Subject: Servomotor for our palletising gantries

We build palletising gantries and stacking lifts for warehouses. For their main axes we need an AC servomotor with a built-in holding brake and a multi-turn absolute encoder, 5000 a year. A stopped axis halts a whole line, so a fitter must be able to change the encoder with the motor still on the machine.

The motor is rated 7.1 kW: 21 N m at 3225 rpm without a break. It must also hold 33 N m at standstill continuously and give 105 N m for short accelerations. Our drive supplies 315 V, 30 A continuously and 95 A briefly. The air reaches 40 °C and is dusty, with some splashing (IP54). There is no cooling air or water at the axis, and the winding must stay within insulation class F.

With the power off, the brake must hold 32 N m, hot or cold and without play, since it carries a raised load. Its supply is 24 V, plus or minus 5 %.

The machine side is fixed. The flange is IEC FF165, with a 130 j6 spigot and four M10 screws on a 165 mm circle. The shaft end is plain, 24 k6 by 50 mm, with an M8 centre thread, and lies horizontal. A belt pulls with 1000 N across its middle, and we expect 20 000 hours from the bearings.

Motors sit side by side at a pitch of 160 mm. Each has 440 mm behind the mounting face and 160 mm above the shaft's axis, and may weigh 32 kg. Our cables end in M40 power and M23 signal plugs. They normally leave toward the shaft end, but on outer axes to the side. The drive reads 1024 sine periods a turn.

We want a sound mid-priced motor, neither the cheapest nor a showpiece.

# The design

**The drive fixes the winding**

21 N m at 3225 rpm is 21 × 338 = 7.1 kW. The drive's voltage limits the number of turns from above, its peak current from below. With 62 turns of 1.0 mm wire on each tooth the motor makes 86 V per 1000 rpm, so 277 V at rated speed, and gives 1.4 N m per ampere. Continuous standstill torque then takes 33 / 1.4 = 24 A. At 105 N m the iron saturates, and I estimate 85 A.

With 72 turns the motor would generate 322 V at rated speed, more than the supply. With 50 turns the peak would need about 105 A, more than the drive's 95 A.

**Longer, not wider**

The 160 mm pitch would allow a body 155 mm wide, but the flange doesn't. An M10 head, 16 mm across on the 165 mm circle, comes within 74.5 mm of the axis, and a 155 mm body has a radius of 77.5 mm. So the body is a 140 mm circle with flats and eight small lobes for screws, and the heads sit in the corner channels between the lobes.

Torque then has to come from length. The stator is 128 mm outside, 78 mm in the bore and 170 mm long. At 33 N m the gap carries 33 / (2π × 0.039² × 0.17) = 20 kPa. A 120 mm stack would save 50 mm, but for the same torque its copper loss rises at least by the factor 170 / 120. I estimate a rise of about 88 K at 33 N m for the long stack. The short one would rise about 125 K and reach 165 °C, above class F's 155 °C.

**Twelve teeth, eight poles**

Each tooth has its own coil, which keeps the coil heads short. Twelve teeth and eight poles cog every 15°, so the magnets stand in four rows, each turned 3.75° against the last. They are 4 mm thick, glued to an octagonal core and wrapped in 0.25 mm of glass tape, which leaves a running gap of 0.75 mm. At rated speed a 27.5 g magnet pulls outward with 0.0275 × 0.036 × 338² = 113 N. That is 0.1 MPa under the tape, or about 15 MPa along it.

Stator and rotor each take 340 sheets of 0.5 mm electrical steel, 1.7 million of each a year, so both are stamped.

**Heat through the housing**

Most of the heat leaves through the body. The stator housing is an aluminium extrusion with a 6 mm wall. A die-cast tube 172 mm long with 1° of draft would vary by 3 mm in wall; the extrusion has none and brings the screw ports with it.

The housing is shrunk 0.09 mm tight onto the stack over a retaining compound. Above 82 °C the shrink is gone and the bond alone carries torque and heat. 105 N m shears its 67 000 mm² with only 105 000 / (67 000 × 64) = 0.024 MPa. The housing's growth pulls on it harder, with about 3 MPa at 120 °C. That the bond lasts through repeated heating isn't shown; it has to be checked against the compound's hot strength and tested in heat cycles before release.

**A brake without play**

A spring-applied disc brake would reach the torque, but its disc slides on a spline, and the raised load would drop by the spline's play. I use a permanent-magnet brake. Its steel armature hangs on a flat spring, riveted to it and screwed to a hub that is keyed and pressed on the shaft.

The magnets pull with an estimated 3150 N hot, and the armature bears at a radius of 51 mm. The spring takes 175 N off that, so 32 N m needs a friction of 32 / (2975 × 0.051) = 0.21; at the expected 0.27 it holds 41 N m. A 24 V coil cancels most of the magnets' pull and the spring lifts the armature by 0.3 mm. The spring gives 250 N/mm and is preloaded by 0.4 mm, so it pulls with 175 N at the poles.

Poles and armature are turned from mild steel, with case-hardened, ground faces. A stainless ring between the poles centres them without shorting the magnets.

**Bearings that protect the brake's gap**

The belt's 1000 N acts 42 mm in front of the front bearing's middle, and the bearings are 291.5 mm apart. The front one carries 1144 N, about 1.2 kN with the rotor's weight. A 6206, rated 19.5 kN, lasts (19.5 / 1.2)³ = 4290 million turns, or 22 000 hours at 3225 rpm.

One bearing must float. If the front one were fixed and the whole motor warmed by 80 K, the aluminium frame could outgrow the shaft by 240 × 11×10⁻⁶ × 80 = 0.21 mm at the brake, most of its gap. So the rear 6205 is fixed, right behind the brake, and the 6206 floats against a 150 N wave spring. A shim fills the room between the 6205 and its retaining ring. Without it, the ring's play of 0.1 mm would let a pull along the shaft open the gap to 0.58 mm. The shims come in steps of 0.05 mm, so 0.53 mm is now the most with new poles, and 0.56 mm once the outer pole has worn its 0.03 mm down to the inner one.

**A shaft in two pieces**

The shaft is 370 mm long and our lathe takes 300 mm. A rear journal is therefore shrunk into the main shaft's rear end. Only brake torque passes the joint, 48 N m at most, and the fit grips with about 300 N m. At the 24 mm end, 105 N m gives 39 MPa in torsion and the belt 18 MPa in bending, together about 70 MPa. That is under a quarter of C45's yield of 305 MPa. Fatigue isn't shown, as the shoulder behind the shaft end is drawn with a sharp corner: it needs a radius, and the notch has to be worked out with it.

**Castings, joints and seals**

Front shield, intermediate ring, rear housing and encoder cover are die-cast in A380; 5000 a year carries the dies, and only seats, joint faces and screw holes are machined. The ring takes up 17 mm between stator housing and rear housing. It costs a joint and a gasket that a longer rear housing would save; the two have to be costed against each other before the dies are ordered.

At its other end the rear housing reaches 30 mm past the shaft. With the joint level with the shaft's end, the encoder cover would have to come back 68 mm to clear the encoder's plug and the cable's bend, and only 41 mm are free.

Flat gaskets are squeezed from 1.0 to 0.8 mm, down to metal stops, so the gaskets don't set the alignment. O-rings seal the front joint and the connectors. At the shaft there is a 0.25 mm gap and, behind it, the front bearing's own seals.

**Leads and connectors**

Copper rings in moulded trays join the coils behind the winding and are potted with them. Three 4 mm² leads, at 24 / 4 = 6 A/mm², pass over the brake and up through a window to the M40 connector. The earth lead has its own screw in the rear housing. The encoder cable and two sensor leads rise through a second window to the M23. Both connectors are bought swivelling elbows on a milled plate.

**Assembly and service**

The stator is wound, housed and potted, and the front shield is screwed on. Brake and bearings go on the rotor outside the motor, where a feeler reaches the gap and shims set it. The rotor enters from the rear on a fixture, because the magnets pull sideways. Ring, rear housing, encoder, cover and connectors follow.

To change the encoder, the fitter removes four cover screws, the plug and two coupling screws, and slackens the central screw. A screw in the encoder's M10 × 1 thread then bears on that screw and frees the taper. The drive has to realign the new one.

**Check against the brief**

- 21 N m at 3225 rpm, 33 N m at standstill: about 16 A, with the losses at speed, and 24 A; to be tested. The program's 37 N m at 27 A is more than this asks.
- 105 N m peak: estimated at 85 A of the 95 A; to be tested.
- Class F in 40 °C air: I estimate 146 °C at the rated point, only 9 K under the limit; to be tested between running neighbours at the 160 mm pitch.
- Brake, 32 N m: 41 N m hot, 36 N m once the poles have worn level, both estimates; to be tested. No play: met, every joint is pressed, riveted or screwed tight.
- Brake supply: at 22.8 V and a 140 °C coil, about 135 N of magnet pull remains against the spring's 175 N. This is the tightest margin; to be tested.
- Bearings, 20 000 h: met for fatigue, 22 000 h. Grease life at an estimated 105 to 125 °C is to be worked out from the bearing maker's data, and tested.
- IP54: to be tested. Without a shaft seal, the motor isn't meant to run with liquid standing on the flange.
- Flange and shaft end: met for the 130 j6 spigot, the 165 mm circle and the 24 k6 by 50 mm end with M8. Missed for the holes: they are 11 mm, which M10 screws pass, and not IEC's 12 mm.
- Pitch 160 mm: met, 140 mm wide with the outlets forward. Turned sideways, the power outlet reaches 93.5 mm from the axis, so that suits outer axes only.
- 440 mm behind the face: met, 399 mm. 160 mm above the axis: met, 143.6 mm. 32 kg: met, 28.2 kg.
- Plugs: met. Outlets: met forward, missed to the side. Seen from behind, the power outlet turns 195° by way of the left and the signal outlet 211° by way of the right, so the two can't both leave straight to the same side.
- Encoder, 1024 periods: met. Changed on the machine: met, even where a wall stands at 440 mm. The cover's front edge is at 348 mm and the cable's bend ends at 386 mm, so the cover comes back 38 of the 41 mm free and then goes out downward, where the brief sets no limit. The encoder with its screw then needs 48 mm and has 73 mm.
- Price: not costed, so a middling price is still open; all pieces have to be priced at 5000 a year.

One limit for the machine: a pull of over 150 N along the shaft takes up the play of the rear bearing, with what the shim leaves at its retaining ring, and can open the brake's gap to 0.53 mm, or 0.56 mm with worn poles. I estimate that the brake still closes then, but with less in hand.

**What comes next**

Five things hold up the release:

1. Brake: hot, it must be tested to close from a gap of 0.56 mm, the widest that a pull along the shaft still leaves with worn poles.
2. Outlets: the two connectors must stand further apart along the shaft, so that each outlet can pass the other. The distance has to be worked out with the plugs fitted, and the plate and its seat get longer. The model below doesn't have this yet.
3. Flange: the four holes must be opened from 11 to 12 mm, which the model also lacks.
4. Shaft: the shoulder behind the 24 mm end needs a radius, which the model lacks too, and its fatigue strength has to be worked out with it.
5. Stator bond: it must be checked against the compound's hot strength and tested in heat cycles.

design.py (build123d, millimetres) builds the pieces and their assembly, and ends with product, the parts list, where each made piece names the folder of its shop programs. Its other words: bodies: what moves as one, the first standing still; joins: how the copies of a body hold; joints: a tree, each at 0 in the pose drawn; holds_by: the pair that keeps a setting, or hand, or load; stops: copies that meet at the end of a range; cables: drawn only; order: each copy with the way it comes from, and how far; show: about six seconds of the product at work; bends: pressed aside as the other moves; yearly: how many are made in a year; spec: the ratings, loads, sizes and flows of such a product; drives: what moves each axis. Part 1 of 3:

FILE: design.py
"""Permanent-magnet AC servomotor with holding brake and absolute encoder: flange 140, 7.1 kW, 21 N m at 3225 rpm.

A station is a distance behind the flange face. Pieces on the motor's axis are drawn with z toward the rear and y up;
the connector plate and the connectors are drawn with z up and y toward the shaft end.
"""
from functools import cache
from math import cos, radians, sin, tan

from build123d import *


# Body section: a circle, four flats and eight lobes
FRAME = 140
HALF = FRAME / 2
LOBE_PCD, LOBE_R, LOBE_ANGLE, LOBE_ROOT = 141, 10, 30, 1.5
TIE_ANGLES = [LOBE_ANGLE + 90 * k for k in range(4)]
COVER_ANGLES = [90 - LOBE_ANGLE + 90 * k for k in range(4)]
LOBE_ANGLES = TIE_ANGLES + COVER_ANGLES
FLAT_W = LOBE_PCD * sin(radians(LOBE_ANGLE))
TIE_PCD = 143  # housing screws
M3_CLEAR, M4_CLEAR, M5_CLEAR, M6_CLEAR = 3.4, 4.5, 5.5, 6.6
M6_CBORE_D, M6_CBORE = 11, 7
PITCH = {3: 0.5, 3.5: 0.6, 4: 0.7, 5: 0.8, 6: 1, 8: 1.25}
LEAD = 0.5  # lead-in chamfers
STOCK, DRAFT, PARTING_STEP = 0.5, 0.6, 0.2  # die castings: machining stock, draft on the long outer walls, step at the parting

# Stations
# The rear housing ends so far behind the shaft that the cover clears the encoder's cable before it meets a wall at 440
HOUSING_AT, RING_AT, REAR_AT, SHAFT_END, REAR_END, COVER_FACE, MOTOR_END = 48, 209, 226, 320, 350, 356, 399
GASKET_T, SEATED = 1, 0.8  # flat gaskets, free and squeezed down to a metal stop
GASKET_MIDDLE = (GASKET_T + SEATED) / 2

# Front shield: flange FF165 to IEC 60072
FLANGE_T, FLANGE_CUT, FLANGE_EDGE, NECK_STEP = 13, 8.5, 1, 0.3
MOUNT_PCD, MOUNT_D, MOUNT_SEAT_D, MOUNT_SEAT = 165, 11, 16, 0.4
SPIGOT_D, SPIGOT_H, SPIGOT_WALL = 130, 3.5, 4.5  # j6
FRONT_WALL, FRONT_HUB_D = (1.5, 6), 71
POCKET_R, POCKET_W, POCKET_DEPTH = 12, 5.5, 9
WEDGE_POCKET_PCD, WEDGE_POCKET_D, WEDGE_ANGLE = 142, 4, 8
FRONT_RIBS, FRONT_RIB_T, FRONT_RIB_H = 8, 4, 14
CBORE_WALL = 3  # bosses in the winding's room keep this much metal round the screws' counterbores
NECK_BLEND, NECK_LAND, PRY_NOTCH = 1.2, 0.25, (5, 1, 2)  # the notch: width, depth, length
FRONT_BEARING, FRONT_BEARING_AT = (30, 62, 16), 9  # 6206: bore, outside, width
WAVE_ROOM, WAVES, SHAFT_GAP, FLOAT_PLAY = 3, 4, 0.25, 0.015  # the front bearing floats in an H7 seat

# Stator housing and its registers
REGISTER_D, REGISTER_DEPTH, REGISTER_L, REGISTER_PLAY = 134, 6, 5.5, 0.04
SPIGOT_SWELL = 0.06  # the housing's spigots are turned this much smaller, since the shrink fit widens them
STOP_BORE, STOP_L = 126.5, 4  # the shoulder at the housing's rear end, on which the stack stops
HOUSING_L, HOUSING_END = RING_AT - SEATED - HOUSING_AT, RING_AT + REGISTER_L - HOUSING_AT
GROOVES, GROOVE_FIRST, GROOVE_PITCH, GROOVE_W, GROOVE_DEPTH = 8, 18, 3, 0.6, 0.3
GROOVE_BAND = (GROOVES - 1) * GROOVE_PITCH
CORD, SEAL_GROOVE_W, SEAL_GROOVE_DEPTH, SEAL_AT = 1.5, 2, 1.15, 2.7  # O-ring grooves
HOUSING_THREAD = 18

# Intermediate ring
RING_L = REAR_AT - RING_AT - SEATED
RING_PARTING, RING_BOSS_R, RING_BOSS_AT = 5, 8, (-62.5, 37)
RING_BORE_D, REAR_REGISTER_D, RING_WEDGE_PCD = 126.5, 132, 140
RING_END = REAR_AT - RING_AT + REGISTER_L

# Rear housing
REAR_L, REAR_PARTING = REAR_END - REAR_AT, 74
REAR_SKIN, REAR_RIM, REAR_WALL_T = 4.2, 6.2, 4.5
REAR_RIB_ANGLES, REAR_RIB_R, REAR_RIB_T = (0, 45, 135, 180, 225, 270, 315), RING_BORE_D / 2, 16
REAR_ROOM_CUT, TIE_BOSS_R, COVER_BOSS_R, REAR_HUB_D = 38, 9, 6.5, 61
REAR_BEARING, REAR_BEARING_AT, REAR_SHOULDER_D = (25, 52, 15), 301, 45  # 6205
BEARING_SHIM = (42, 51.8, 0.3)  # DIN 988 42 x 52, chosen in steps of 0.05 to fill the room behind the bearing's outer ring
LOBE_POCKET_PCD, LOBE_POCKET_D, PAD_POCKET = 149, 5, (39.7, 62.5)
BRAKE_SEAT_AT, BRAKE_SEAT_D = 299, 106
ARM_PCD, ARM_BOSS_D = 74, 8
WIRE_HOLE_Y, WIRE_HOLE_D, GROMMET_BORE, GROMMET_D, GROMMET_LIP = 58, 8, 6, 10, 1
EARTH_SCREW, EARTH_BOSS_D, EARTH_BOSS_H, LUG_T = (-6.5, WIRE_HOLE_Y), 9, 5, 0.8
PAD_W, PAD_L, PAD_H = 78, 61, 3.5
PAD_RIM, PAD_RECESS, PAD_LAND_R = 4, 2.5, 8
POWER_WINDOW, SIGNAL_WINDOW = (283, 23, 28), (288, 13, 20)  # station, width, length

# Encoder cover
COVER_AT = REAR_END + SEATED
COVER_T, COVER_L = COVER_FACE - COVER_AT, MOTOR_END - COVER_AT
COVER_PCD, COVER_LOBE_R, COVER_SIDE_R = 136, 11, 130
COVER_CBORE_D, COVER_CBORE = 13, 3
COVER_GROOVE_D, COLLAR_D, COLLAR_H = 117, 108, 3
CUP_ROOT_D, CUP_END_D, CUP_EDGE = 100, 96, 2.5
CUP_CIRCLE_D, CUP_DIMPLE_D = 50, 3
CUP_WALL, COVER_PILOT_D, COVER_PILOT_H = 3.8, 125, 3
COVER_STOP_R, COVER_STOP_W = 58.5, 6  # the pilot bottoms on four ribs

# Connector plate, connectors and label
PLATE_W, PLATE_L, PLATE_T, PLATE_AT, PLATE_EDGE = 80, 62, 7.5, 285, 0.4
PLATE_SCREW_GRID, PLATE_CBORE_D, PLATE_CBORE = (68, 48), 8, 4.4
M4_WASHER, BUSH_WALL, BUSH_HEAD = (4.3, 9, 0.8), 0.8, 1  # ISO 7089; cable bushes
PAD_TOP = HALF + PAD_H - SEATED
PLATE_TOP = HALF + PAD_H + PLATE_T
POWER_X, POWER_AT, POWER_BASE, POWER_BASE_T, POWER_GRID = -18.5, 285, 40, 5, 30
POWER_NECK, POWER_D, POWER_AXIS, POWER_TOP, POWER_REACH = 17, 40, 40, 60.7, 50
POWER_EAR, POWER_EAR_TOP, POWER_LID_SCREW = (19, 33), 48.5, -14
POWER_CAP_D, POWER_CAP_L, POWER_BLEND = 43.5, 25, 2
POWER_BORE, POWER_SWIVEL_D, POWER_INSERT_AT = 27, 31, 36
SIGNAL_X, SIGNAL_AT, SIGNAL_BASE, SIGNAL_BASE_T, SIGNAL_GRID = 17.5, 291, 28, 4, 22.6
SIGNAL_NECK, SIGNAL_D, SIGNAL_AXIS, SIGNAL_TOP, SIGNAL_REACH = 12, 26, 27, 39.7, 21.5
SIGNAL_LID_SCREW, SIGNAL_CAP_D, SIGNAL_CAP_L = -9, 27, 21.5
SIGNAL_LID_AT, SIGNAL_SEAM_AT, SIGNAL_SEAM_ANGLE, SIGNAL_HINGE = 33, 14.5, 27, (3.5, 1.5, 3)
SIGNAL_BORE, SIGNAL_SWIVEL_D, SIGNAL_INSERT_AT = 17, 21, 20
LABEL, LABEL_AT = (34, 80, 0.2), 167

# Stator: twelve teeth, 62 turns of 1.0 wire on each, four coils of a phase in parallel, star connected; the copper fills 58 % of
# the room beside the needle's lane; 0.27 ohm between phases, and warm 86 V at 1000 rpm and 1.4 N m an ampere
LAMINATION_T, STACK_L = 0.5, 170
LAMINATIONS = round(STACK_L / LAMINATION_T)
STACK_END = HOUSING_AT + HOUSING_END - STOP_L
STACK_AT = STACK_END - STACK_L
STATOR_D, STATOR_BORE = 128, 78
SHRINK = 0.09
NOTCH_W, NOTCH_AT = 4, 62
TEETH, FIRST_TOOTH, TOOTH_W, YOKE_AT = 12, 15, 11, 56
TOOTH_PITCH = 360 / TEETH
TOOTH_ANGLES = [FIRST_TOOTH + TOOTH_PITCH * k for k in range(TEETH)]
SHOE_W, SHOE_TIP, SHOE_ROOT = 17.7, 39.2, 41.3  # the slots' mouths, 3 wide, pass the winding needle
PEG_D, PEG_AT, PEG_L = 3, 59.5, 3
LINER_T, LINER_PROUD = 0.25, 3  # the liners stand out of both ends of the stack and lap the tooth insulators
CROWN_R, CHEEK_T, INSULATOR_DRAFT = 2.5, 1.5, 0.6
CROWN_H = LINER_PROUD + CROWN_R
WIRE_D, COIL_FROM, COIL_TO, COIL_INSIDE, NEEDLE_LANE = 1, 41.7, YOKE_AT - 0.3, TOOTH_W / 2 + 0.3, 2.6
INNER_CHEEK_H, OUTER_CHEEK_H, OUTER_CHEEK_W, OUTER_CHEEK_R, FOOT_W, FOOT_TO, GATE_STUB = 11, 15, 27, 8, 8, 62, 0.2
POTTING_H, POTTING_D, POTTING_BORE = 16.5, 125, 79
SENSOR_ANGLES, SENSOR_D, SENSOR_FROM, SENSOR_TO, SENSOR_H = (0, 30, 60), 3, 45, 53, 8

# Connection ring: a star ring and three bus rings in nested trays, under a guard; all are cast into the rear potting
BUS_T, BUS_BORE, BUS_D, TAB_W, TAB_TO, FORK_W = 1, 97, 108, 4.5, 43, 1.2
LUG_W, LUG_TO, LUG_ANGLE, LUG_WIRE_R, LEAD_D = 6, 61, 22.5, 59.5, 3.6
WIRE_END_R, WIRE_END_ANGLE, WIRE_END_H = 44.7, 6, 10.2
TRAY_T, TRAY_BORE, TRAY_D, TRAY_POST_W, LUG_GAP = 1.6, 93, 115, 6, (85, 128)
NEST_R, NEST_H, NEST_PLAY = YOKE_AT, 0.6, 0.1  # each tray's spigot enters the rim below; the first one's, the insulators' outer cheeks
TRAYS_AT, TRAY_PITCH = STACK_END + OUTER_CHEEK_H - NEST_H, TRAY_T + BUS_T
GUARD_AT, GUARD_END, GUARD_T, GUARD_HOLE, GUARD_BORE = TRAYS_AT + 4 * TRAY_PITCH, 255, 1.8, 82, 111.4
POTTING_END = GUARD_AT + GUARD_T

# Rotor: eight poles in four rows, each turned a quarter of the cogging period against the last
POLES, ROWS, SKEW = 8, 4, 3.75
ROW_L = STACK_L / ROWS
CORE_FLAT, CORE_BORE, CORE_PRESS = 34, 38, 0.04  # core and plates are pressed onto a straight knurl
MAGNET_D, MAGNET_W, BANDAGE_T = 76, 26.6, 0.25
BALANCE_T = 12

# Brake: the magnets hold the armature with 3500 N cold and 3150 N at 120 C. It bears on the outer pole, at a radius of 51, so that
# 32 N m hot ask a friction of 0.2; at 0.27 it holds 48 N m cold and 43 hot, and 38 hot once both poles have worn level.
# The coil drives the flux through the bypass. Against the spring's 175 N it leaves 90 N cold at 25.2 V, and at 22.8 V
# 110 N with the coil at 120 C and 135 N at 140 C. Without current 560 N pull the hot armature in against 100 N
BRAKE_D, OUTER_POLE_BORE, INNER_POLE_D, INNER_POLE_BORE = 110, 97, 75, 54
POLE_FACE_AT, BRAKE_GAP, BYPASS_GAP = 257, 0.3, 0.5
POLE_STEP = 0.03  # the inner pole stands back; three ground lengths, each within 0.005, set this, and the magnets are not among them
BRAKE_L, BRAKE_FLANGE_T, BRAKE_MAGNET_T, POLE_BASE_T = BRAKE_SEAT_AT - POLE_FACE_AT, 10, 3, 8
MAGNET_PLAY, POLE_RING_SEAT, POLE_RING_PLAY, LINING_T = 0.1, 1.5, 0.04, 2
OUTER_POLE_L = BRAKE_L - BRAKE_FLANGE_T - BRAKE_MAGNET_T - MAGNET_PLAY
BRAKE_MAGNETS, BRAKE_MAGNET_BORE, BRAKE_MAGNET_GAP = 6, 80, 7
BRAKE_PCD, BRAKE_MOUNT_ANGLES, POLE_PCD, POLE_SCREW_ANGLES = 94, (30, 150, 270), 88, (90, 210, 330)
BRAKE_LEAD_ANGLE, BRAKE_LEAD_AT, BRAKE_LEAD_HOLE, BRAKE_COIL_AT = 109, 17, 6, LINING_T + 0.5
ARMATURE_D, ARMATURE_T, SPRING_T, SPRING_D, SPRING_BORE, SPRING_PRELOAD = 108, 8, 0.8, 104, 62, 0.4
HUB_D, HUB_FLANGE_T, HUB_SLEEVE_D, HUB_BORE, HUB_GUIDE_L, HUB_REST_D = 104, 5.5, 44, 30, 6, 60
RIVET_PCD, RIVET_D, RIVET_GRIP, RIVET_HOLE, RIVET_ROOM_D = 84, 4, 6, 4.1, 8.5
HUB_SCREW_ANGLES, ARMATURE_RIVET_ANGLES = (30, 150, 270), (90, 210, 330)
ARMATURE_AT, ARMATURE_WEB = POLE_FACE_AT - BRAKE_GAP - ARMATURE_T, RIVET_GRIP - SPRING_T
HUB_REST = HUB_FLANGE_T + SPRING_PRELOAD + SPRING_T
HUB_AT, HUB_END, HUB_PRESS = ARMATURE_AT - HUB_REST, 272, 0.04  # pressed against its shims, it grips with over 100 N m
SHIM, BACKING = (30.1, 42, 0.5), (25.1, 35, 2)  # DIN 988; leaves, chosen in steps of 0.05 from the heights of hub, brake body and loaded bearing, set the gap
KEY, KEY_AT, KEY_DEPTH, HUB_KEYWAY, HUB_KEYWAY_W = (8, 7, 22), 258, 4, 18.3, 8.02  # DIN 6885 A
BEARING_CLIP = (23.9, 1.2, 1.3)  # DIN 471: groove diameter, ring, groove width
CLIP_SHIM = (25.1, 35, 0.3)  # DIN 988, chosen in steps of 0.05 to take up the retaining ring's play

# Shaft: end 24 k6 x 50 to IEC 60072, with M8 to DIN 332
SHAFT_D, SHAFT_L, SHAFT_THREAD, CENTRE_D, CENTRE_DEPTH = 24, 50, 19, 11, 9.5
COLLAR_SHAFT_D, COLLAR_SHAFT_L, SHOULDER_D, RELIEF, BEARING_PRESS = 44, 2.5, 37, 0.2, 0.012
# The lathe takes 300, so the rear journal is shrunk into the shaft. The fit grips with 300 N m and carries only the brake's torque;
# each half of it is ground in one holding with all other seats of its piece, so that the rotor runs true within 0.01
JOURNAL_D, JOURNAL_L, JOURNAL_PRESS = 25, 40, 0.03
JOINT_AT = HUB_AT - SHIM[2]
TAPER_D, TAPER_L, TAPER, ENCODER_THREAD = 9.25, 9.5, 1 / 3, 21  # encoder's standard 1:3 taper

# Encoder and its torque arm
ARM_T, ARM_D, ARM_W, ARM_BORE, ARM_BEND_AT, ARM_BEND_R = 0.3, 88, 58, 32, 31, 1.2
ARM_BEAM_W, ARM_SLOT_L, ARM_SLOT_W = 1.5, 44, 5
ARM_LEG_W, ARM_END, ARM_CORNER, ARM_PAD_AT, ARM_PAD_D = 14, 4, 1, 12, 7  # ARM_END: from a screw to the end of its leg or eye
ENCODER_AT, ENCODER_D, ENCODER_L, ENCODER_SHAFT_D, ENCODER_SEAT = SHAFT_END + ARM_T, 52, 40, 12, 22
ENCODER_ROOM_AT, FORCING_D, FORCING_FROM, FORCING_TO = 26, 10, 27, 37  # M10 x 1: a screw in it bears on the slackened M5 and frees the taper
ENCODER_BOARD_T, ENCODER_SOCKET, SOCKET_H, PLUG_H, PLUG_GRIP = 1.6, (11, 11), 5, 4, 0.04

BASED = (Align.CENTER, Align.CENTER, Align.MIN)
HUNG = (Align.CENTER, Align.CENTER, Align.MAX)
FORWARD, OVER = Rot(0, 180, 0), Rot(180, 0, 0)


def slope(length, angle):
    return length * tan(radians(angle))


def polar(r, angle):
    return r * cos(radians(angle)), r * sin(radians(angle))


def on_circle(diameter, angles):
    return [polar(diameter / 2, a) for a in angles]


def corners(w, h, centre=(0, 0)):
    return [(centre[0] + i * w / 2, centre[1] + j * h / 2) for i, j in ((1, 1), (-1, 1), (-1, -1), (1, -1))]


def raised(points, z):
    return [(x, y, z) for x, y in points]


def profile(*points, on=Plane.XZ):
    """A closed outline through (u, v) or (u, v, corner radius); on the XZ plane it is a half section to revolve."""
    with BuildSketch(on) as sketch:
        with BuildLine():
            Polyline(*[p[:2] for p in points], close=True)
        make_face()
        for u, v, radius in (p for p in points if len(p) == 3):
            fillet(sketch.vertices().sort_by_distance((u, v, 0))[0], radius)
    return sketch.sketch


def ring(bore, outside, z=0):
    with BuildSketch(Plane.XY.offset(z)) as sketch:
        Circle(outside / 2)
        Circle(bore / 2, mode=Mode.SUBTRACT)
    return sketch.sketch


def hollow_corners(sketch, low, high):
    """The corners of a sketch that lie between two radii."""
    return [v for v in sketch.vertices() if low < Vector(v.X, v.Y).length < high]


def lobed(grow=0, z=0):
    """The body's section, grown or shrunk all round."""
    with BuildSketch(Plane.XY.offset(z)) as sketch:
        Circle(HALF + grow - 0.01)
        Rectangle(FRAME + 2 * grow, FLAT_W)
        Rectangle(FLAT_W, FRAME + 2 * grow)
        with Locations(on_circle(LOBE_PCD, LOBE_ANGLES)):
            Circle(LOBE_R + grow)
        Rectangle(FRAME + 2 * grow, FRAME + 2 * grow, mode=Mode.INTERSECT)
        fillet(hollow_corners(sketch, 0, HALF + grow + 0.1), LOBE_ROOT - grow)
    return sketch.sketch


def cover_outline(grow=0, z=0):
    """Flat along the top, curved on the other sides, with fuller lobes round three of the four screws."""
    with BuildSketch(Plane.XY.offset(z)) as sketch:
        Rectangle(FRAME + 2 * grow, FLAT_W)
        Rectangle(FLAT_W, FRAME + 2 * grow)
        for centre in on_circle(2 * (COVER_SIDE_R - HALF + 0.02), (0, 90, 180)):
            with Locations(centre):
                Circle(COVER_SIDE_R + grow, mode=Mode.INTERSECT)
        with Locations(on_circle(LOBE_PCD, TIE_ANGLES + COVER_ANGLES[:1])):
            Circle(LOBE_R + grow)
        with Locations(on_circle(COVER_PCD, COVER_ANGLES[1:])):
            Circle(COVER_LOBE_R + grow)
        Circle(HALF + grow - 0.1)
        Rectangle(FRAME + 2 * grow, FRAME + 2 * grow, mode=Mode.INTERSECT)
        fillet(hollow_corners(sketch, HALF + grow - 0.2, HALF + grow), LOBE_ROOT)
    return sketch.sketch


def core_pin(d, length, draft=1.5):
    """A tapered pin, d across where it leaves the die at z = 0; a negative length points down."""
    with BuildPart() as pin:
        revolve(profile((0, 0), (d / 2, 0), (d / 2 - slope(abs(length), draft), length), (0, length)), Axis.Z)
    return pin.part


def tapped(d, thread, through=False, spare=3):
    """A tapped hole down from z = 0; a blind one is drilled some pitches deeper and ends in the drill's point."""
    core, deep = (d - PITCH[d]) / 2, thread + spare * PITCH[d]
    end = [(0, -thread)] if through else [(core, -thread), (core, -deep), (0, -deep - slope(core, 20))]
    with BuildPart() as hole:
        revolve(profile((0, 0), (d / 2, 0), (d / 2, -thread), *end), Axis.Z)
    return hole.part


def register_seat(d, depth):
    """A turned seat that opens at z = 0, with its lead-in."""
    return [(0, -2 * STOCK), (d / 2 + LEAD, -2 * STOCK), (d / 2 + LEAD, 0), (d / 2, LEAD), (d / 2, depth), (0, depth)]


def mirrored(points, about):
    return [(p[0], about - p[1], *p[2:]) for p in points]


def faced(z, way):
    """All stock beyond the face at z."""
    return profile((0, z), (FRAME, z), (FRAME, z + way * 10), (0, z + way * 10))


# ---------------------------------------------------------------- housing pieces

FRONT_SEAT = FRONT_BEARING_AT - WAVE_ROOM
FRONT_HUB_END = FRONT_BEARING_AT + FRONT_BEARING[2] + 1
SHAFT_HOLE_D = FRONT_BEARING[0] - RELIEF + 2 * SHAFT_GAP
MOUNT_HOLES = on_circle(MOUNT_PCD, (45, 135, 225, 315))
LOBE_HOLES, TIE_HOLES = on_circle(TIE_PCD, LOBE_ANGLES), on_circle(TIE_PCD, TIE_ANGLES)
COVER_HOLES = on_circle(COVER_PCD, COVER_ANGLES)
WEDGE_ANGLES = [a - WEDGE_ANGLE for a in TIE_ANGLES] + [a + WEDGE_ANGLE for a in COVER_ANGLES]
WEDGE_POCKETS, RING_WEDGES = on_circle(WEDGE_POCKET_PCD, WEDGE_ANGLES), on_circle(RING_WEDGE_PCD, WEDGE_ANGLES)


def wedge_pin():
    """Cores out the wedge between a flat and a lobe"""
    return core_pin(WEDGE_POCKET_D, 3 * WEDGE_POCKET_D, 3)


def flange_pockets():
    """They core the flange's corners out from its face, round the mounting holes' bosses"""
    with BuildPart() as pockets:
        with BuildSketch(Plane.XY.offset(-STOCK)):
            with PolarLocations(MOUNT_PCD / 2, 4, 45):
                SlotArc(CenterArc((0, 0), POCKET_R, 105, 150, mode=Mode.PRIVATE), POCKET_W)
        extrude(amount=POCKET_DEPTH, taper=3)
        fillet(pockets.edges().group_by(Axis.Z)[-1], 1)
        with Locations(raised(WEDGE_POCKETS, -STOCK)):
            add(wedge_pin())
    return pockets.part


def neck_blend():
    """Where the lobes and the corner channels meet the flange."""
    with BuildPart() as blend:
        extrude(lobed(NECK_BLEND - NECK_STEP, FLANGE_T), amount=NECK_BLEND + 0.3, taper=45)
        with BuildSketch(Plane.XY.offset(FLANGE_T)):
            Rectangle(FRAME - 2 * FLANGE_EDGE - 1, FRAME - 2 * FLANGE_EDGE - 1)
        extrude(amount=2 * NECK_BLEND, taper=10, mode=Mode.INTERSECT)
    return blend.part


def counterbore_bosses():
    """They stand in the corner of the winding's room, behind the eight screws' heads"""
    r, top = M6_CBORE_D / 2 + CBORE_WALL, M6_CBORE + CBORE_WALL
    with BuildPart() as bosses:
        with Locations(LOBE_HOLES):
            add(turned((0, FRONT_WALL[1] - 1), (r + 0.5, FRONT_WALL[1] - 1), (r, top, 1), (0, top)))
        Cylinder(REGISTER_D / 2, HOUSING_AT, align=BASED, mode=Mode.INTERSECT)
    return bosses.part


@cache
def front_shield_casting():
    spigot, hub, seat, room = SPIGOT_D / 2, FRONT_HUB_D / 2, FRONT_BEARING[1] / 2 - STOCK, REGISTER_D / 2 - 0.3
    nose, end, hole = -SPIGOT_H - STOCK, HOUSING_AT + STOCK, SHAFT_HOLE_D / 2 - STOCK
    with BuildPart() as shield:
        with BuildSketch(Plane.XY.offset(-STOCK)) as flange:
            Rectangle(FRAME, FRAME)
            chamfer(flange.vertices(), FLANGE_CUT)
        extrude(amount=FLANGE_T + STOCK, taper=DRAFT)
        fillet(shield.edges().group_by(Axis.Z)[-1], FLANGE_EDGE)
        extrude(lobed(-NECK_STEP, FLANGE_T - 2), amount=end - FLANGE_T + 2, taper=DRAFT)
        add(neck_blend())
        # Two lands in line with the housing's grooves, and a notch to pry the joint open by
        with BuildSketch(Plane.XY.offset(FLANGE_T - 2)):
            with Locations([(side * (GROOVE_FIRST + GROOVE_BAND / 2), HALF - NECK_STEP + NECK_LAND - 1) for side in (1, -1)]):
                Rectangle(GROOVE_BAND, 2)
        extrude(amount=end - FLANGE_T + 2, taper=DRAFT)
        with BuildSketch(Plane.XY.offset(HOUSING_AT - PRY_NOTCH[2])):
            with Locations((0, HALF - NECK_STEP - slope(HOUSING_AT - FLANGE_T, DRAFT))):
                RectangleRounded(PRY_NOTCH[0], 2 * PRY_NOTCH[1], 0.8)
        extrude(amount=PRY_NOTCH[2] + STOCK, taper=-3, mode=Mode.SUBTRACT)
        # Spigot and the recess inside it
        revolve(profile((0, -STOCK), (0, nose), (spigot + STOCK - 0.2, nose), (spigot + STOCK, -STOCK)), Axis.Z)
        revolve(profile((0, nose), (spigot - SPIGOT_WALL, nose), (spigot - SPIGOT_WALL - 1, FRONT_WALL[0], 2),
                        (hub, FRONT_WALL[0], 2), (hub - 3, 0.5), (0, 0.5)), Axis.Z, mode=Mode.SUBTRACT)
        # Room for the winding, the bearing hub and its ribs
        revolve(profile((0, 0), (hole - 0.4, 0), (hole, FRONT_SEAT + STOCK), (seat - 0.6, FRONT_SEAT + STOCK, 0.8),
                        (seat, FRONT_HUB_END + STOCK), (hub, FRONT_HUB_END + STOCK), (hub + 0.8, FRONT_WALL[1], 2),
                        (room - 0.7, FRONT_WALL[1], 2), (room, end), (0, end)),
                Axis.Z, mode=Mode.SUBTRACT)
        with BuildSketch(Plane.XY.offset(FRONT_WALL[1] - 1)):
            with PolarLocations((hub + room) / 2, FRONT_RIBS):
                Rectangle(room - hub + 3, FRONT_RIB_T)
        extrude(amount=FRONT_RIB_H, taper=2)
        add(counterbore_bosses())
        # Cored holes
        add(flange_pockets(), mode=Mode.SUBTRACT)
        with Locations(raised(MOUNT_HOLES, FLANGE_T)):
            add(core_pin(MOUNT_D - 2 * STOCK + 0.4, -FLANGE_T - STOCK), mode=Mode.SUBTRACT)
            add(core_pin(MOUNT_SEAT_D, -MOUNT_SEAT, 30), mode=Mode.SUBTRACT)
        with Locations(raised(LOBE_HOLES, -STOCK)):
            add(core_pin(M6_CBORE_D - 2 * STOCK + 0.4, M6_CBORE), mode=Mode.SUBTRACT)
        with Locations(raised(LOBE_HOLES, end)):
            add(core_pin(M6_CLEAR - 0.5, M6_CBORE - end - 1, 0.5), mode=Mode.SUBTRACT)
    return shield.part


FLANGE_TURNED = [(SPIGOT_D / 2 - LEAD, -SPIGOT_H), (SPIGOT_D / 2, LEAD - SPIGOT_H), (SPIGOT_D / 2, 0)]
FRONT_SEAT_R = (FRONT_BEARING[1] + FLOAT_PLAY) / 2
FRONT_SEAT_TURNED = [(FRONT_SEAT_R + LEAD, FRONT_HUB_END), (FRONT_SEAT_R, FRONT_HUB_END - LEAD), (FRONT_SEAT_R, FRONT_SEAT),
                     (SHAFT_HOLE_D / 2, FRONT_SEAT), (SHAFT_HOLE_D / 2, 0)]


def make_front_shield():
    with BuildPart() as shield:
        add(front_shield_casting())
        revolve(profile((0, -SPIGOT_H), *FLANGE_TURNED, (FRAME, 0), (FRAME, -10), (0, -10)), Axis.Z, mode=Mode.SUBTRACT)
        revolve(faced(HOUSING_AT, 1), Axis.Z, mode=Mode.SUBTRACT)
        revolve(profile(*mirrored(register_seat(REGISTER_D, REGISTER_DEPTH), HOUSING_AT)), Axis.Z, mode=Mode.SUBTRACT)
        revolve(profile((0, FRONT_HUB_END + 1), (FRONT_HUB_D / 2 + 2, FRONT_HUB_END + 1), (FRONT_HUB_D / 2 + 2, FRONT_HUB_END),
                        *FRONT_SEAT_TURNED, (0, 0)), Axis.Z, mode=Mode.SUBTRACT)
        with Locations(MOUNT_HOLES):
            Cylinder(MOUNT_D / 2, FLANGE_T, align=BASED, mode=Mode.SUBTRACT)
        with Locations(LOBE_HOLES):
            Cylinder(M6_CBORE_D / 2, M6_CBORE, align=BASED, mode=Mode.SUBTRACT)
            Cylinder(M6_CLEAR / 2, HOUSING_AT, align=BASED, mode=Mode.SUBTRACT)
    return shield.part


@cache
def housing_section():
    """The extrusion: fine grooves along the top, a screw port in each lobe, stock in the bore."""
    with BuildSketch() as section:
        add(lobed())
        with Locations([(side * (GROOVE_FIRST + k * GROOVE_PITCH), HALF) for side in (1, -1) for k in range(GROOVES)]):
            Polygon((-GROOVE_W / 2, 0), (0, -GROOVE_DEPTH), (GROOVE_W / 2, 0), align=None, mode=Mode.SUBTRACT)
        Circle(STOP_BORE / 2 - STOCK, mode=Mode.SUBTRACT)
        with Locations(LOBE_HOLES):
            Circle((6 - PITCH[6]) / 2, mode=Mode.SUBTRACT)
    return section.sketch


def rear_spigot(r, face, end):
    """It passes a gasket and bottoms in the next piece's register"""
    return [(r - LEAD, end), (r, end - LEAD), (r, face)]


HOUSING_SPIGOT_R, REAR_SPIGOT_R = (REGISTER_D - REGISTER_PLAY - SPIGOT_SWELL) / 2, (REAR_REGISTER_D - REGISTER_PLAY) / 2
HOUSING_SPIGOT = [(HOUSING_SPIGOT_R - LEAD, -REGISTER_L), (HOUSING_SPIGOT_R, 2 * LEAD - REGISTER_L), (HOUSING_SPIGOT_R, 0)]
HOUSING_TAIL, HOUSING_BORE_R = rear_spigot(REAR_SPIGOT_R - SPIGOT_SWELL / 2, HOUSING_L, HOUSING_END), (STATOR_D - SHRINK) / 2
HOUSING_BORE = [(HOUSING_BORE_R + LEAD, -REGISTER_L), (HOUSING_BORE_R, 2 * LEAD - REGISTER_L)]
STACK_STOP = STACK_END - HOUSING_AT
HOUSING_STOP = [(STOP_BORE / 2, HOUSING_END), (STOP_BORE / 2, STACK_STOP), (HOUSING_BORE_R, STACK_STOP)]


def radial(z, angle):
    """On the axis, with z pointing outward."""
    return Pos(0, 0, z) * Rot(0, 0, angle) * Rot(0, 90, 0)


def make_stator_housing():
    with BuildPart() as housing:
        extrude(housing_section(), amount=HOUSING_L)
        # Spigots, the front one with an O-ring's groove
        revolve(profile((0, -REGISTER_L), *HOUSING_SPIGOT, (0, 0)), Axis.Z)
        revolve(profile((0, HOUSING_END), *HOUSING_TAIL, (0, HOUSING_L)), Axis.Z)
        extrude(ring(REGISTER_D - 2 * SEAL_GROOVE_DEPTH, FRAME, -SEAL_AT), amount=SEAL_GROOVE_W / 2, both=True, mode=Mode.SUBTRACT)
        revolve(profile((0, -REGISTER_L), *HOUSING_BORE, *HOUSING_STOP[::-1], (0, HOUSING_END)), Axis.Z, mode=Mode.SUBTRACT)
        # Threads
        with Locations(LOBE_HOLES):
            Cylinder(6 / 2, HOUSING_THREAD, align=BASED, mode=Mode.SUBTRACT)
        with Locations(raised(TIE_HOLES, HOUSING_L)):
            Cylinder(6 / 2, HOUSING_THREAD, align=HUNG, mode=Mode.SUBTRACT)
    return housing.part


RING_SPIGOT = rear_spigot(REAR_SPIGOT_R, RING_L, RING_END)
RING_POCKETS = on_circle(TIE_PCD + 2, COVER_ANGLES)


@cache
def ring_casting():
    back, end, register, spigot = RING_L + STOCK, RING_END + STOCK, REAR_REGISTER_D / 2 - STOCK, REAR_SPIGOT_R + STOCK
    with BuildPart() as casting:
        extrude(lobed(-PARTING_STEP, RING_PARTING), amount=-RING_PARTING - STOCK, taper=2)
        extrude(lobed(0, RING_PARTING), amount=back - RING_PARTING, taper=1.4)
        with Locations((*RING_BOSS_AT, RING_PARTING)):
            add(core_pin(2 * RING_BOSS_R, back - RING_PARTING))
        revolve(profile((0, back), (spigot + 0.9, back), (spigot + 0.3, back + 0.6), (spigot, end), (0, end)), Axis.Z)
        revolve(profile((0, -STOCK), (register, -STOCK), (register - 0.3, REGISTER_L - STOCK, 0.8),
                        (RING_BORE_D / 2 + 0.7, REGISTER_L - STOCK), (RING_BORE_D / 2, end), (0, end)), Axis.Z, mode=Mode.SUBTRACT)
        with Locations(raised(TIE_HOLES, -STOCK)):
            add(core_pin(M6_CLEAR - 0.6, back + STOCK), mode=Mode.SUBTRACT)
        with Locations(raised(RING_POCKETS, -STOCK)):
            add(core_pin(7, RING_L - 2.5, 2), mode=Mode.SUBTRACT)
        with Locations(raised(RING_WEDGES, -STOCK)):
            add(wedge_pin(), mode=Mode.SUBTRACT)
    return casting.part


def make_intermediate_ring():
    with BuildPart() as part:
        add(ring_casting())
        revolve(faced(0, -1), Axis.Z, mode=Mode.SUBTRACT)
        revolve(profile(*register_seat(REAR_REGISTER_D, REGISTER_L)), Axis.Z, mode=Mode.SUBTRACT)
        revolve(profile((0, RING_END), *RING_SPIGOT, (FRAME, RING_L), (FRAME, RING_END + 1), (0, RING_END + 1)), Axis.Z, mode=Mode.SUBTRACT)
        with Locations(TIE_HOLES):
            Cylinder(M6_CLEAR / 2, RING_L, align=BASED, mode=Mode.SUBTRACT)
    return part.part


BRAKE_SEAT, REAR_WALL_END = BRAKE_SEAT_AT - REAR_AT, REAR_PARTING + REAR_WALL_T
ARM_FACE = SHAFT_END - REAR_AT  # the torque arm's bosses end level with the shaft
TIE_SEAT = ARM_FACE - M6_CBORE
REAR_SHOULDER, REAR_HUB_END = REAR_BEARING_AT + REAR_BEARING[2] + BEARING_SHIM[2] - REAR_AT, ARM_FACE - 1
REAR_SEAT_TURNED = [(REAR_BEARING[1] / 2 + LEAD, BRAKE_SEAT), (REAR_BEARING[1] / 2, BRAKE_SEAT + LEAD), (REAR_BEARING[1] / 2, REAR_SHOULDER),
                    (REAR_SHOULDER_D / 2, REAR_SHOULDER), (REAR_SHOULDER_D / 2, REAR_HUB_END + STOCK)]
BRAKE_HOLES, ARM_HOLES = on_circle(BRAKE_PCD, BRAKE_MOUNT_ANGLES), on_circle(ARM_PCD, (0, 180))
PAD_HOLES = corners(*PLATE_SCREW_GRID, (0, REAR_AT - PLATE_AT))
PAD = Plane((0, PAD_TOP, 0), x_dir=(1, 0, 0), z_dir=(0, 1, 0))  # the pad's top, y toward the shaft end
PAD_THREAD, COVER_THREAD, ARM_THREAD = 9.5, 11, 8
EARTH_SEAT, COVER_STOP = REAR_WALL_END + EARTH_BOSS_H, REAR_L + SEATED - COVER_PILOT_H


def pad_windows(z=0):
    with BuildSketch(PAD.offset(z)) as windows:
        for x, (station, width, length) in ((POWER_X, POWER_WINDOW), (SIGNAL_X, SIGNAL_WINDOW)):
            with Locations((x, REAR_AT - station)):
                RectangleRounded(width, length, 5)
    return windows.sketch


def pad_cores():
    """A recess inside the pad's sealing rim, and a lead for each thread"""
    with BuildPart() as cores:
        with BuildSketch(PAD.offset(STOCK)) as recess:
            with Locations((0, REAR_AT - PLATE_AT)):
                Rectangle(PAD_W - 2 * PAD_RIM, PAD_L - 2 * PAD_RIM)
            with Locations(PAD_HOLES):
                Circle(PAD_LAND_R, mode=Mode.SUBTRACT)
            fillet(recess.vertices(), 1.5)
        extrude(amount=-PAD_RECESS - STOCK, taper=5)
        with Locations(PAD.offset(STOCK)):
            with Locations(PAD_HOLES):
                add(core_pin(2.8, -6.5))
    return cores.part


@cache
def rear_housing_core():
    """The room for the brake, with ribs whose ends stop the ring's spigot"""
    seat = REAR_BEARING[1] / 2 - STOCK
    with BuildPart() as core:
        extrude(lobed(-REAR_SKIN, -STOCK), amount=REAR_PARTING + STOCK, taper=1)
        with Locations(raised(TIE_HOLES, -STOCK)):
            add(core_pin(M6_CLEAR + 3.4, REAR_PARTING + STOCK, 1))
        with Locations(raised(on_circle(COVER_PCD + 2, COVER_ANGLES), REAR_PARTING)):
            add(core_pin(9, REAR_WALL_T - 0.5, 10))
        with BuildSketch(Plane.XY.offset(REGISTER_L - STOCK)):
            for angle in REAR_RIB_ANGLES:
                with Locations(polar(REAR_RIB_R + 3, angle)):
                    Rectangle(6, REAR_RIB_T, rotation=angle)
        extrude(amount=REAR_PARTING, taper=-1, mode=Mode.SUBTRACT)
        revolve(profile((0, BRAKE_SEAT - STOCK), (BRAKE_SEAT_D / 2, BRAKE_SEAT - STOCK), (BRAKE_SEAT_D / 2 + 1.5, REAR_PARTING), (0, REAR_PARTING)),
                Axis.Z, mode=Mode.SUBTRACT)
        revolve(profile((0, BRAKE_SEAT - 1), (seat, BRAKE_SEAT - 1), (seat - 0.5, REAR_SHOULDER - STOCK, 0.8),
                        (REAR_SHOULDER_D / 2 - STOCK, REAR_SHOULDER - STOCK), (REAR_SHOULDER_D / 2 - STOCK - 0.3, REAR_HUB_END), (0, REAR_HUB_END)), Axis.Z)
    return core.part


def rear_room():
    """Behind the bearing wall, between the bosses of the screws"""
    depth = REAR_L + STOCK - REAR_WALL_END
    with BuildPart() as room:
        with BuildSketch(Plane.XY.offset(REAR_WALL_END)) as floor:
            Rectangle(FRAME - 2 * REAR_RIM, FRAME - 2 * REAR_RIM)
            chamfer(floor.vertices(), REAR_ROOM_CUT)
        extrude(amount=depth, taper=-0.9)
        fillet(room.edges().group_by(Axis.Z)[0], 1)
        for holes, r in ((TIE_HOLES, TIE_BOSS_R), (COVER_HOLES, COVER_BOSS_R)):
            with Locations(raised(holes, REAR_WALL_END)):
                add(core_pin(2 * r, depth, 0.9), mode=Mode.SUBTRACT)
    return room.part


@cache
def rear_housing_casting():
    end = REAR_L + STOCK
    with BuildPart() as casting:
        extrude(lobed(-PARTING_STEP, REAR_PARTING), amount=-REAR_PARTING - STOCK, taper=DRAFT)
        extrude(lobed(0, REAR_PARTING), amount=end - REAR_PARTING, taper=DRAFT)
        with BuildSketch(PAD.offset(-6)):
            with Locations((0, REAR_AT - PLATE_AT)):
                RectangleRounded(PAD_W + 0.5, PAD_L + 0.5, 2)
        extrude(amount=6 + STOCK, taper=3)
        # Room behind the bearing wall, with the hub, the cover's stops and the bosses for torque arm and earth screw
        add(rear_room(), mode=Mode.SUBTRACT)
        revolve(profile((0, REAR_WALL_END), (REAR_HUB_D / 2 + 1.8, REAR_WALL_END), (REAR_HUB_D / 2 + 0.6, REAR_WALL_END + 1.2),
                        (REAR_HUB_D / 2, REAR_HUB_END), (0, REAR_HUB_END)), Axis.Z)
        with Locations(raised(ARM_HOLES, REAR_WALL_END)):
            add(core_pin(ARM_BOSS_D + 0.5, ARM_FACE + STOCK - REAR_WALL_END, 2))
        with BuildSketch(Plane.XY.offset(REAR_WALL_END)):
            Rectangle(ARM_PCD, 5)
        extrude(amount=REAR_HUB_END - REAR_WALL_END - 2, taper=2)
        with BuildSketch(Plane.XY.offset(REAR_WALL_END)):
            with PolarLocations(COVER_STOP_R, 4, COVER_ANGLES[0]):
                Rectangle(COVER_BOSS_R, COVER_STOP_W, align=(Align.MIN, Align.CENTER))
        extrude(amount=COVER_STOP + STOCK - REAR_WALL_END, taper=DRAFT)
        with Locations((*EARTH_SCREW, REAR_WALL_END)):
            add(core_pin(EARTH_BOSS_D, EARTH_BOSS_H, 3))
        add(rear_housing_core(), mode=Mode.SUBTRACT)
        # Ways for the cables
        extrude(pad_windows(STOCK), amount=-10, taper=3, mode=Mode.SUBTRACT)
        with BuildSketch(Plane.XY.offset(REAR_WALL_END + 0.5)):
            with Locations((SIGNAL_X, WIRE_HOLE_Y), (POWER_X, WIRE_HOLE_Y)):
                Circle(WIRE_HOLE_D / 2)
        extrude(amount=-REAR_WALL_T - 3, taper=3, mode=Mode.SUBTRACT)
        # Cored holes
        with Locations(raised(TIE_HOLES, end)):
            add(core_pin(M6_CBORE_D - 0.6, TIE_SEAT + STOCK - end, 0.5), mode=Mode.SUBTRACT)
            add(core_pin(M6_CLEAR - 0.6, REAR_PARTING - end, 0.5), mode=Mode.SUBTRACT)
        with Locations(raised(COVER_HOLES, end)):
            add(core_pin(2.8, -8.5), mode=Mode.SUBTRACT)
        with Locations(raised(on_circle(LOBE_POCKET_PCD, COVER_ANGLES[1:]), end)):
            add(core_pin(LOBE_POCKET_D, -3 * LOBE_POCKET_D, 3), mode=Mode.SUBTRACT)
        with Locations(Pos(*PAD_POCKET, end) * OVER):
            add(wedge_pin(), mode=Mode.SUBTRACT)
        add(pad_cores(), mode=Mode.SUBTRACT)
    return casting.part


def make_rear_housing():
    with BuildPart() as housing:
        add(rear_housing_casting())
        revolve(faced(0, -1), Axis.Z, mode=Mode.SUBTRACT)
        revolve(faced(REAR_L, 1), Axis.Z, mode=Mode.SUBTRACT)
        revolve(profile(*register_seat(REAR_REGISTER_D, REGISTER_L)), Axis.Z, mode=Mode.SUBTRACT)
        revolve(profile((0, BRAKE_SEAT - 1), (BRAKE_D / 2, BRAKE_SEAT - 1), (BRAKE_D / 2, BRAKE_SEAT), *REAR_SEAT_TURNED, (0, REAR_HUB_END + STOCK)),
                Axis.Z, mode=Mode.SUBTRACT)
        extrude(ring(BRAKE_D, COVER_PILOT_D, REAR_L), amount=COVER_STOP - REAR_L, mode=Mode.SUBTRACT)
        with Locations(PAD):
            Box(2 * PAD_W, 3 * REAR_L, 1, align=BASED, mode=Mode.SUBTRACT)
            with Locations(PAD_HOLES):
                add(tapped(4, PAD_THREAD, spare=2), mode=Mode.SUBTRACT)
        with Locations(raised(TIE_HOLES, REAR_L)):
            Cylinder(M6_CBORE_D / 2, REAR_L - TIE_SEAT, align=HUNG, mode=Mode.SUBTRACT)
            Cylinder(M6_CLEAR / 2, REAR_L - REAR_PARTING, align=HUNG, mode=Mode.SUBTRACT)
        with Locations(raised(COVER_HOLES, REAR_L)):
            add(tapped(4, COVER_THREAD), mode=Mode.SUBTRACT)
        with Locations(raised(ARM_HOLES, ARM_FACE)):
            Cylinder(ARM_BOSS_D, 2 * STOCK, align=BASED, mode=Mode.SUBTRACT)
            add(tapped(3, ARM_THREAD), mode=Mode.SUBTRACT)
        with Locations((*EARTH_SCREW, EARTH_SEAT)):
            add(tapped(4, EARTH_SEAT - REAR_PARTING, through=True), mode=Mode.SUBTRACT)
        with Locations(raised(BRAKE_HOLES, REAR_WALL_END)):
            Cylinder(M6_CLEAR / 2, REAR_WALL_END - BRAKE_SEAT, align=HUNG, mode=Mode.SUBTRACT)
    return housing.part


COVER_PILOT_R = COVER_PILOT_D / 2 - 0.05
COVER_PILOT = [(COVER_PILOT_R - LEAD, -COVER_PILOT_H), (COVER_PILOT_R, LEAD - COVER_PILOT_H), (COVER_PILOT_R, 0)]

@cache
def cover_casting():
    root, end, collar = CUP_ROOT_D / 2, CUP_END_D / 2, COVER_T + COLLAR_H
    pilot, nose = COVER_PILOT_R + STOCK, -COVER_PILOT_H - STOCK
    with BuildPart() as cover:
        extrude(cover_outline(0, -STOCK), amount=COVER_T + STOCK, taper=2)
        fillet(cover.edges().group_by(Axis.Z)[-1], 1)
        revolve(profile((0, COVER_T), (COLLAR_D / 2, COVER_T), (root + 0.6, collar), (root, collar + 3), (end, COVER_L, CUP_EDGE), (0, COVER_L)), Axis.Z)
        revolve(profile((pilot - 4.6, -STOCK), (pilot - 4, -1.1), (pilot - 3.6, nose), (pilot - 0.2, nose), (pilot, -1.1), (pilot + 0.6, -STOCK)),
                Axis.Z)
        revolve(profile((0, -STOCK), (root - CUP_WALL + 0.2, -STOCK), (end - CUP_WALL, COVER_L - CUP_WALL, 2), (0, COVER_L - CUP_WALL)),
                Axis.Z, mode=Mode.SUBTRACT)
        for d, z in ((COVER_GROOVE_D, COVER_T), (CUP_CIRCLE_D, COVER_L)):
            revolve(profile((d / 2 - 0.8, z), (d / 2 - 0.3, z - 0.7), (d / 2 + 0.3, z - 0.7), (d / 2 + 0.8, z)), Axis.Z, mode=Mode.SUBTRACT)
        with Locations(raised(on_circle(CUP_CIRCLE_D - CUP_DIMPLE_D, (0, 180)), COVER_L)):
            add(core_pin(CUP_DIMPLE_D, -0.5, 30), mode=Mode.SUBTRACT)
        with Locations(raised(COVER_HOLES, COVER_T)):
            add(core_pin(COVER_CBORE_D + 0.5, -COVER_CBORE, 10), mode=Mode.SUBTRACT)
            add(core_pin(M4_CLEAR + 0.6, -COVER_T - STOCK, 3), mode=Mode.SUBTRACT)
    return cover.part


def make_encoder_cover():
    with BuildPart() as cover:
        add(cover_casting())
        revolve(faced(-COVER_PILOT_H, -1), Axis.Z, mode=Mode.SUBTRACT)
        revolve(profile(*COVER_PILOT, (FRAME, 0), (FRAME, -COVER_PILOT_H)), Axis.Z, mode=Mode.SUBTRACT)
    return cover.part


POWER_ON_PLATE, SIGNAL_ON_PLATE = (POWER_X, PLATE_AT - POWER_AT), (SIGNAL_X, PLATE_AT - SIGNAL_AT)
PLATE_HOLES = corners(*PLATE_SCREW_GRID)
POWER_HOLES, SIGNAL_HOLES = corners(POWER_GRID, POWER_GRID, POWER_ON_PLATE), corners(SIGNAL_GRID, SIGNAL_GRID, SIGNAL_ON_PLATE)
PLATE_BORES = [(POWER_ON_PLATE, POWER_BORE), (SIGNAL_ON_PLATE, SIGNAL_BORE)]
BUSH_SEATS = [(at, d + 2 * BUSH_HEAD + 0.2) for at, d in PLATE_BORES]


def make_connector_plate():
    with BuildPart() as plate:
        Box(PLATE_W, PLATE_L, PLATE_T, align=BASED)
        chamfer(plate.edges().group_by(Axis.Z)[-1], PLATE_EDGE)
        with Locations(raised(PLATE_HOLES, PLATE_T)):
            CounterBoreHole(M4_CLEAR / 2, PLATE_CBORE_D / 2, PLATE_CBORE)
        for holes, d in ((POWER_HOLES, 4), (SIGNAL_HOLES, 3), *(([at], d) for at, d in PLATE_BORES)):
            with Locations(raised(holes, PLATE_T)):
                Hole(d / 2)
        for at, d in BUSH_SEATS:
            with Locations(at):
                Cylinder(d / 2, BUSH_HEAD, align=BASED, mode=Mode.SUBTRACT)
    return plate.part


def make_plate_gasket():
    """It runs inside the four screws, whose washers set its squeeze, and keeps the bushes in their seats."""
    with BuildPart() as gasket:
        with BuildSketch():
            Rectangle(PAD_W + 1, PAD_L)
            for hole, (x, y) in zip(PLATE_HOLES, corners(PAD_LAND_R, PAD_LAND_R)):
                SlotCenterPoint((hole[0] + x, hole[1] + y), hole, M4_WASHER[1] + 0.2, mode=Mode.SUBTRACT)
            for at, d in PLATE_BORES:
                with Locations(at):
                    Circle(d / 2 - BUSH_WALL, mode=Mode.SUBTRACT)
        extrude(amount=GASKET_T)
    return gasket.part


def make_ring_gasket():
    """One on each side of the ring; it runs outside the long screws."""
    with BuildPart() as gasket:
        extrude(lobed(-0.7), amount=GASKET_T)
        extrude(lobed(REAR_REGISTER_D / 2 - HALF + 0.1), amount=GASKET_T, mode=Mode.SUBTRACT)
    return gasket.part


def make_cover_gasket():
    with BuildPart() as gasket:
        with BuildSketch():
            add(cover_outline(-0.5))
            Circle(COVER_PILOT_D / 2, mode=Mode.SUBTRACT)
            with Locations(COVER_HOLES):
                Circle(M4_CLEAR / 2, mode=Mode.SUBTRACT)
        extrude(amount=GASKET_T)
    return gasket.part


def make_rating_label():
    with BuildPart() as label:
        with BuildSketch():
            RectangleRounded(*LABEL[:2], 1.5)
        extrude(amount=LABEL[2])
    return label.part


# ---------------------------------------------------------------- stator

def turned_by(points, angle):
    c, s = polar(1, angle)
    return [(u * c - v * s, u * s + v * c) for u, v in points]


def about_slot(flank):
    """Both sides of a slot that lies along x, from one flank given as seen from its tooth."""
    side = turned_by(flank, -TOOTH_PITCH / 2)
    return side + [(u, -v) for u, v in reversed(side) if abs(v) > 1e-6]


def slot_middle(u):
    return slope(u, TOOTH_PITCH / 2)


SLOT = about_slot([(STATOR_BORE / 2 - 3, SHOE_W / 2 - 0.6), (SHOE_TIP, SHOE_W / 2), (SHOE_ROOT, TOOTH_W / 2), (YOKE_AT, TOOTH_W / 2),
                   (YOKE_AT, slot_middle(YOKE_AT))])
SLOT_ANGLES = [a + TOOTH_PITCH / 2 for a in TOOTH_ANGLES]
NOTCHES = [turned_by(corners(3, NOTCH_W, (NOTCH_AT + 3 / 2, 0)), a) for a in TOOTH_ANGLES[2:4]]


def make_stator_lamination():
    """Its two notches clock the stack in the bonding, winding and shrinking fixtures."""
    with BuildPart() as lamination:
        with BuildSketch():
            Circle(STATOR_D / 2)
            Circle(STATOR_BORE / 2, mode=Mode.SUBTRACT)
            with PolarLocations(0, TEETH, SLOT_ANGLES[0]):
                Polygon(*SLOT, align=None, mode=Mode.SUBTRACT)
            with PolarLocations(PEG_AT, TEETH, FIRST_TOOTH):
                Circle(PEG_D / 2, mode=Mode.SUBTRACT)
            for notch in NOTCHES:
                Polygon(*notch, align=None, mode=Mode.SUBTRACT)
        extrude(amount=LAMINATION_T)
    return lamination.part


def make_slot_liner():
    """Folded paper along the yoke and both teeth, out to their tips; from wire to iron it is 3 mm round its ends."""
    tooth, yoke = TOOTH_W / 2, YOKE_AT - LINER_T
    with BuildPart() as liner:
        with BuildSketch():
            Polygon(*about_slot([(yoke, slot_middle(yoke)), (yoke, tooth + LINER_T), (SHOE_ROOT + LINER_T / 2, tooth + LINER_T),
                                 (SHOE_TIP + 0.2, SHOE_W / 2 + 0.15), (SHOE_TIP, SHOE_W / 2), (SHOE_ROOT, tooth), (YOKE_AT, tooth),
                                 (YOKE_AT, slot_middle(YOKE_AT))])[::-1], align=None)
        extrude(amount=STACK_L + 2 * LINER_PROUD, dir=(0, 0, 1))
    return liner.part


def upright(u_from, u_to, width, height, corner, draft=INSULATOR_DRAFT):
    """A block that stands on a tooth's end, with its two upper edges along the tooth rounded."""
    with BuildPart() as block:
        with BuildSketch():
            with Locations(((u_from + u_to) / 2, 0)):
                Rectangle(u_to - u_from, width)
        extrude(amount=height, taper=draft)
        fillet(block.edges().filter_by(Axis.X).group_by(Axis.Z)[-1], corner)
    return block.part


def crown_hollow():
    return upright(SHOE_ROOT + 0.3, YOKE_AT - 0.3, TOOTH_W - 2 * CHEEK_T, CROWN_H - CHEEK_T, CROWN_R - CHEEK_T, 2)


def make_tooth_insulator():
    """Sits on a tooth's end, between the liners: a hollow crown between two cheeks, and a foot with a peg."""
    with BuildPart() as cap:
        add(upright(SHOE_ROOT - CHEEK_T, SHOE_ROOT, TOOTH_W, INNER_CHEEK_H, CROWN_R))
        add(upright(YOKE_AT, YOKE_AT + CHEEK_T, OUTER_CHEEK_W, OUTER_CHEEK_H, OUTER_CHEEK_R))
        add(upright(SHOE_ROOT - 0.5, YOKE_AT + 0.5, TOOTH_W, CROWN_H, CROWN_R))
        add(crown_hollow(), mode=Mode.SUBTRACT)
        with BuildSketch():
            with Locations(((YOKE_AT + 0.5 + FOOT_TO) / 2, 0)):
                Rectangle(FOOT_TO - YOKE_AT - 0.5, FOOT_W)
        extrude(amount=CHEEK_T, taper=2)
        with Locations((PEG_AT, 0)):
            Cylinder(PEG_D / 2 + 0.02, PEG_L, align=HUNG)
        chamfer(cap.edges().sort_by(Axis.Z)[0], 0.4)
    return cap.part


def turn_of_wire(u, build):
    """The outline of a turn that lies so far off the tooth and its two insulators."""
    with BuildSketch(Plane.YZ.offset(u)) as turn:
        RectangleRounded(2 * (COIL_INSIDE + build), STACK_L + 2 * (CROWN_H + build), CROWN_R + build)
    return turn.sketch


@cache
def coil_outside():
    with BuildPart() as outside:
        loft([turn_of_wire(u, slot_middle(u) - NEEDLE_LANE / 2 - COIL_INSIDE) for u in (COIL_FROM, COIL_TO)], ruled=True)
    return outside.part


def make_coil():
    with BuildPart() as coil:
        add(coil_outside())
        extrude(turn_of_wire(COIL_FROM - 1, 0), amount=YOKE_AT, mode=Mode.SUBTRACT)
    return coil.part


@cache
def coil_head():
    """What a coil's end and its insulator take up in the resin."""
    with BuildPart() as head:
        with Locations((0, 0, -STACK_L / 2)):
            add(coil_outside())
        add(upright(SHOE_ROOT - CHEEK_T, COIL_FROM + 0.5, TOOTH_W + 0.2, INNER_CHEEK_H, CROWN_R, 0))
        add(upright(COIL_TO - 0.1, YOKE_AT + CHEEK_T, OUTER_CHEEK_W, OUTER_CHEEK_H, OUTER_CHEEK_R - 1, 0))
        with Locations((YOKE_AT, 0)):
            Box(FOOT_TO + GATE_STUB - YOKE_AT, FOOT_W, CHEEK_T, align=(Align.MIN, Align.CENTER, Align.MIN))
    return head.part


def potted(height):
    """Resin round the coil heads and the liners' ends. It also fills the slots; that part is weighed but not drawn"""
    with BuildPart() as potting:
        extrude(ring(POTTING_BORE, POTTING_D), amount=height)
        with BuildSketch():
            with PolarLocations(0, TEETH, SLOT_ANGLES[0]):
                Polygon(*SLOT, align=None)
        extrude(amount=LINER_PROUD + 0.2, mode=Mode.SUBTRACT)
        with PolarLocations(0, TEETH, FIRST_TOOTH):
            add(coil_head(), mode=Mode.SUBTRACT)
    return potting.part


def make_front_potting():
    with BuildPart() as potting:
        add(potted(POTTING_H))
    return potting.part


WIRE_ANGLES = [a + side * WIRE_END_ANGLE for a in TOOTH_ANGLES for side in (-1, 1)]
PHASE_TEETH = TOOTH_ANGLES[2:5]  # U, V, W: in this order the shaft turns clockwise, seen from its end, to IEC 60034-8
BUS_AT = [TRAYS_AT + TRAY_T + BUS_T / 2 + k * TRAY_PITCH for k in range(4)]  # star, U, V, W
BUS_PLACES = [  # the same ring, turned or turned over, brings the three lugs side by side under the power connector
    (PHASE_TEETH[0] - WIRE_END_ANGLE, 1), (PHASE_TEETH[1] - WIRE_END_ANGLE, 1), (PHASE_TEETH[2] - WIRE_END_ANGLE, -1)]
STAR_TURN, BUS_TURNS = Rot(0, 0, FIRST_TOOTH + WIRE_END_ANGLE), [Rot(0, 0, a) * Rot(90 - 90 * side, 0, 0) for a, side in BUS_PLACES]
LUG_POINTS = [polar(LUG_WIRE_R, a + side * LUG_ANGLE) for a, side in BUS_PLACES]
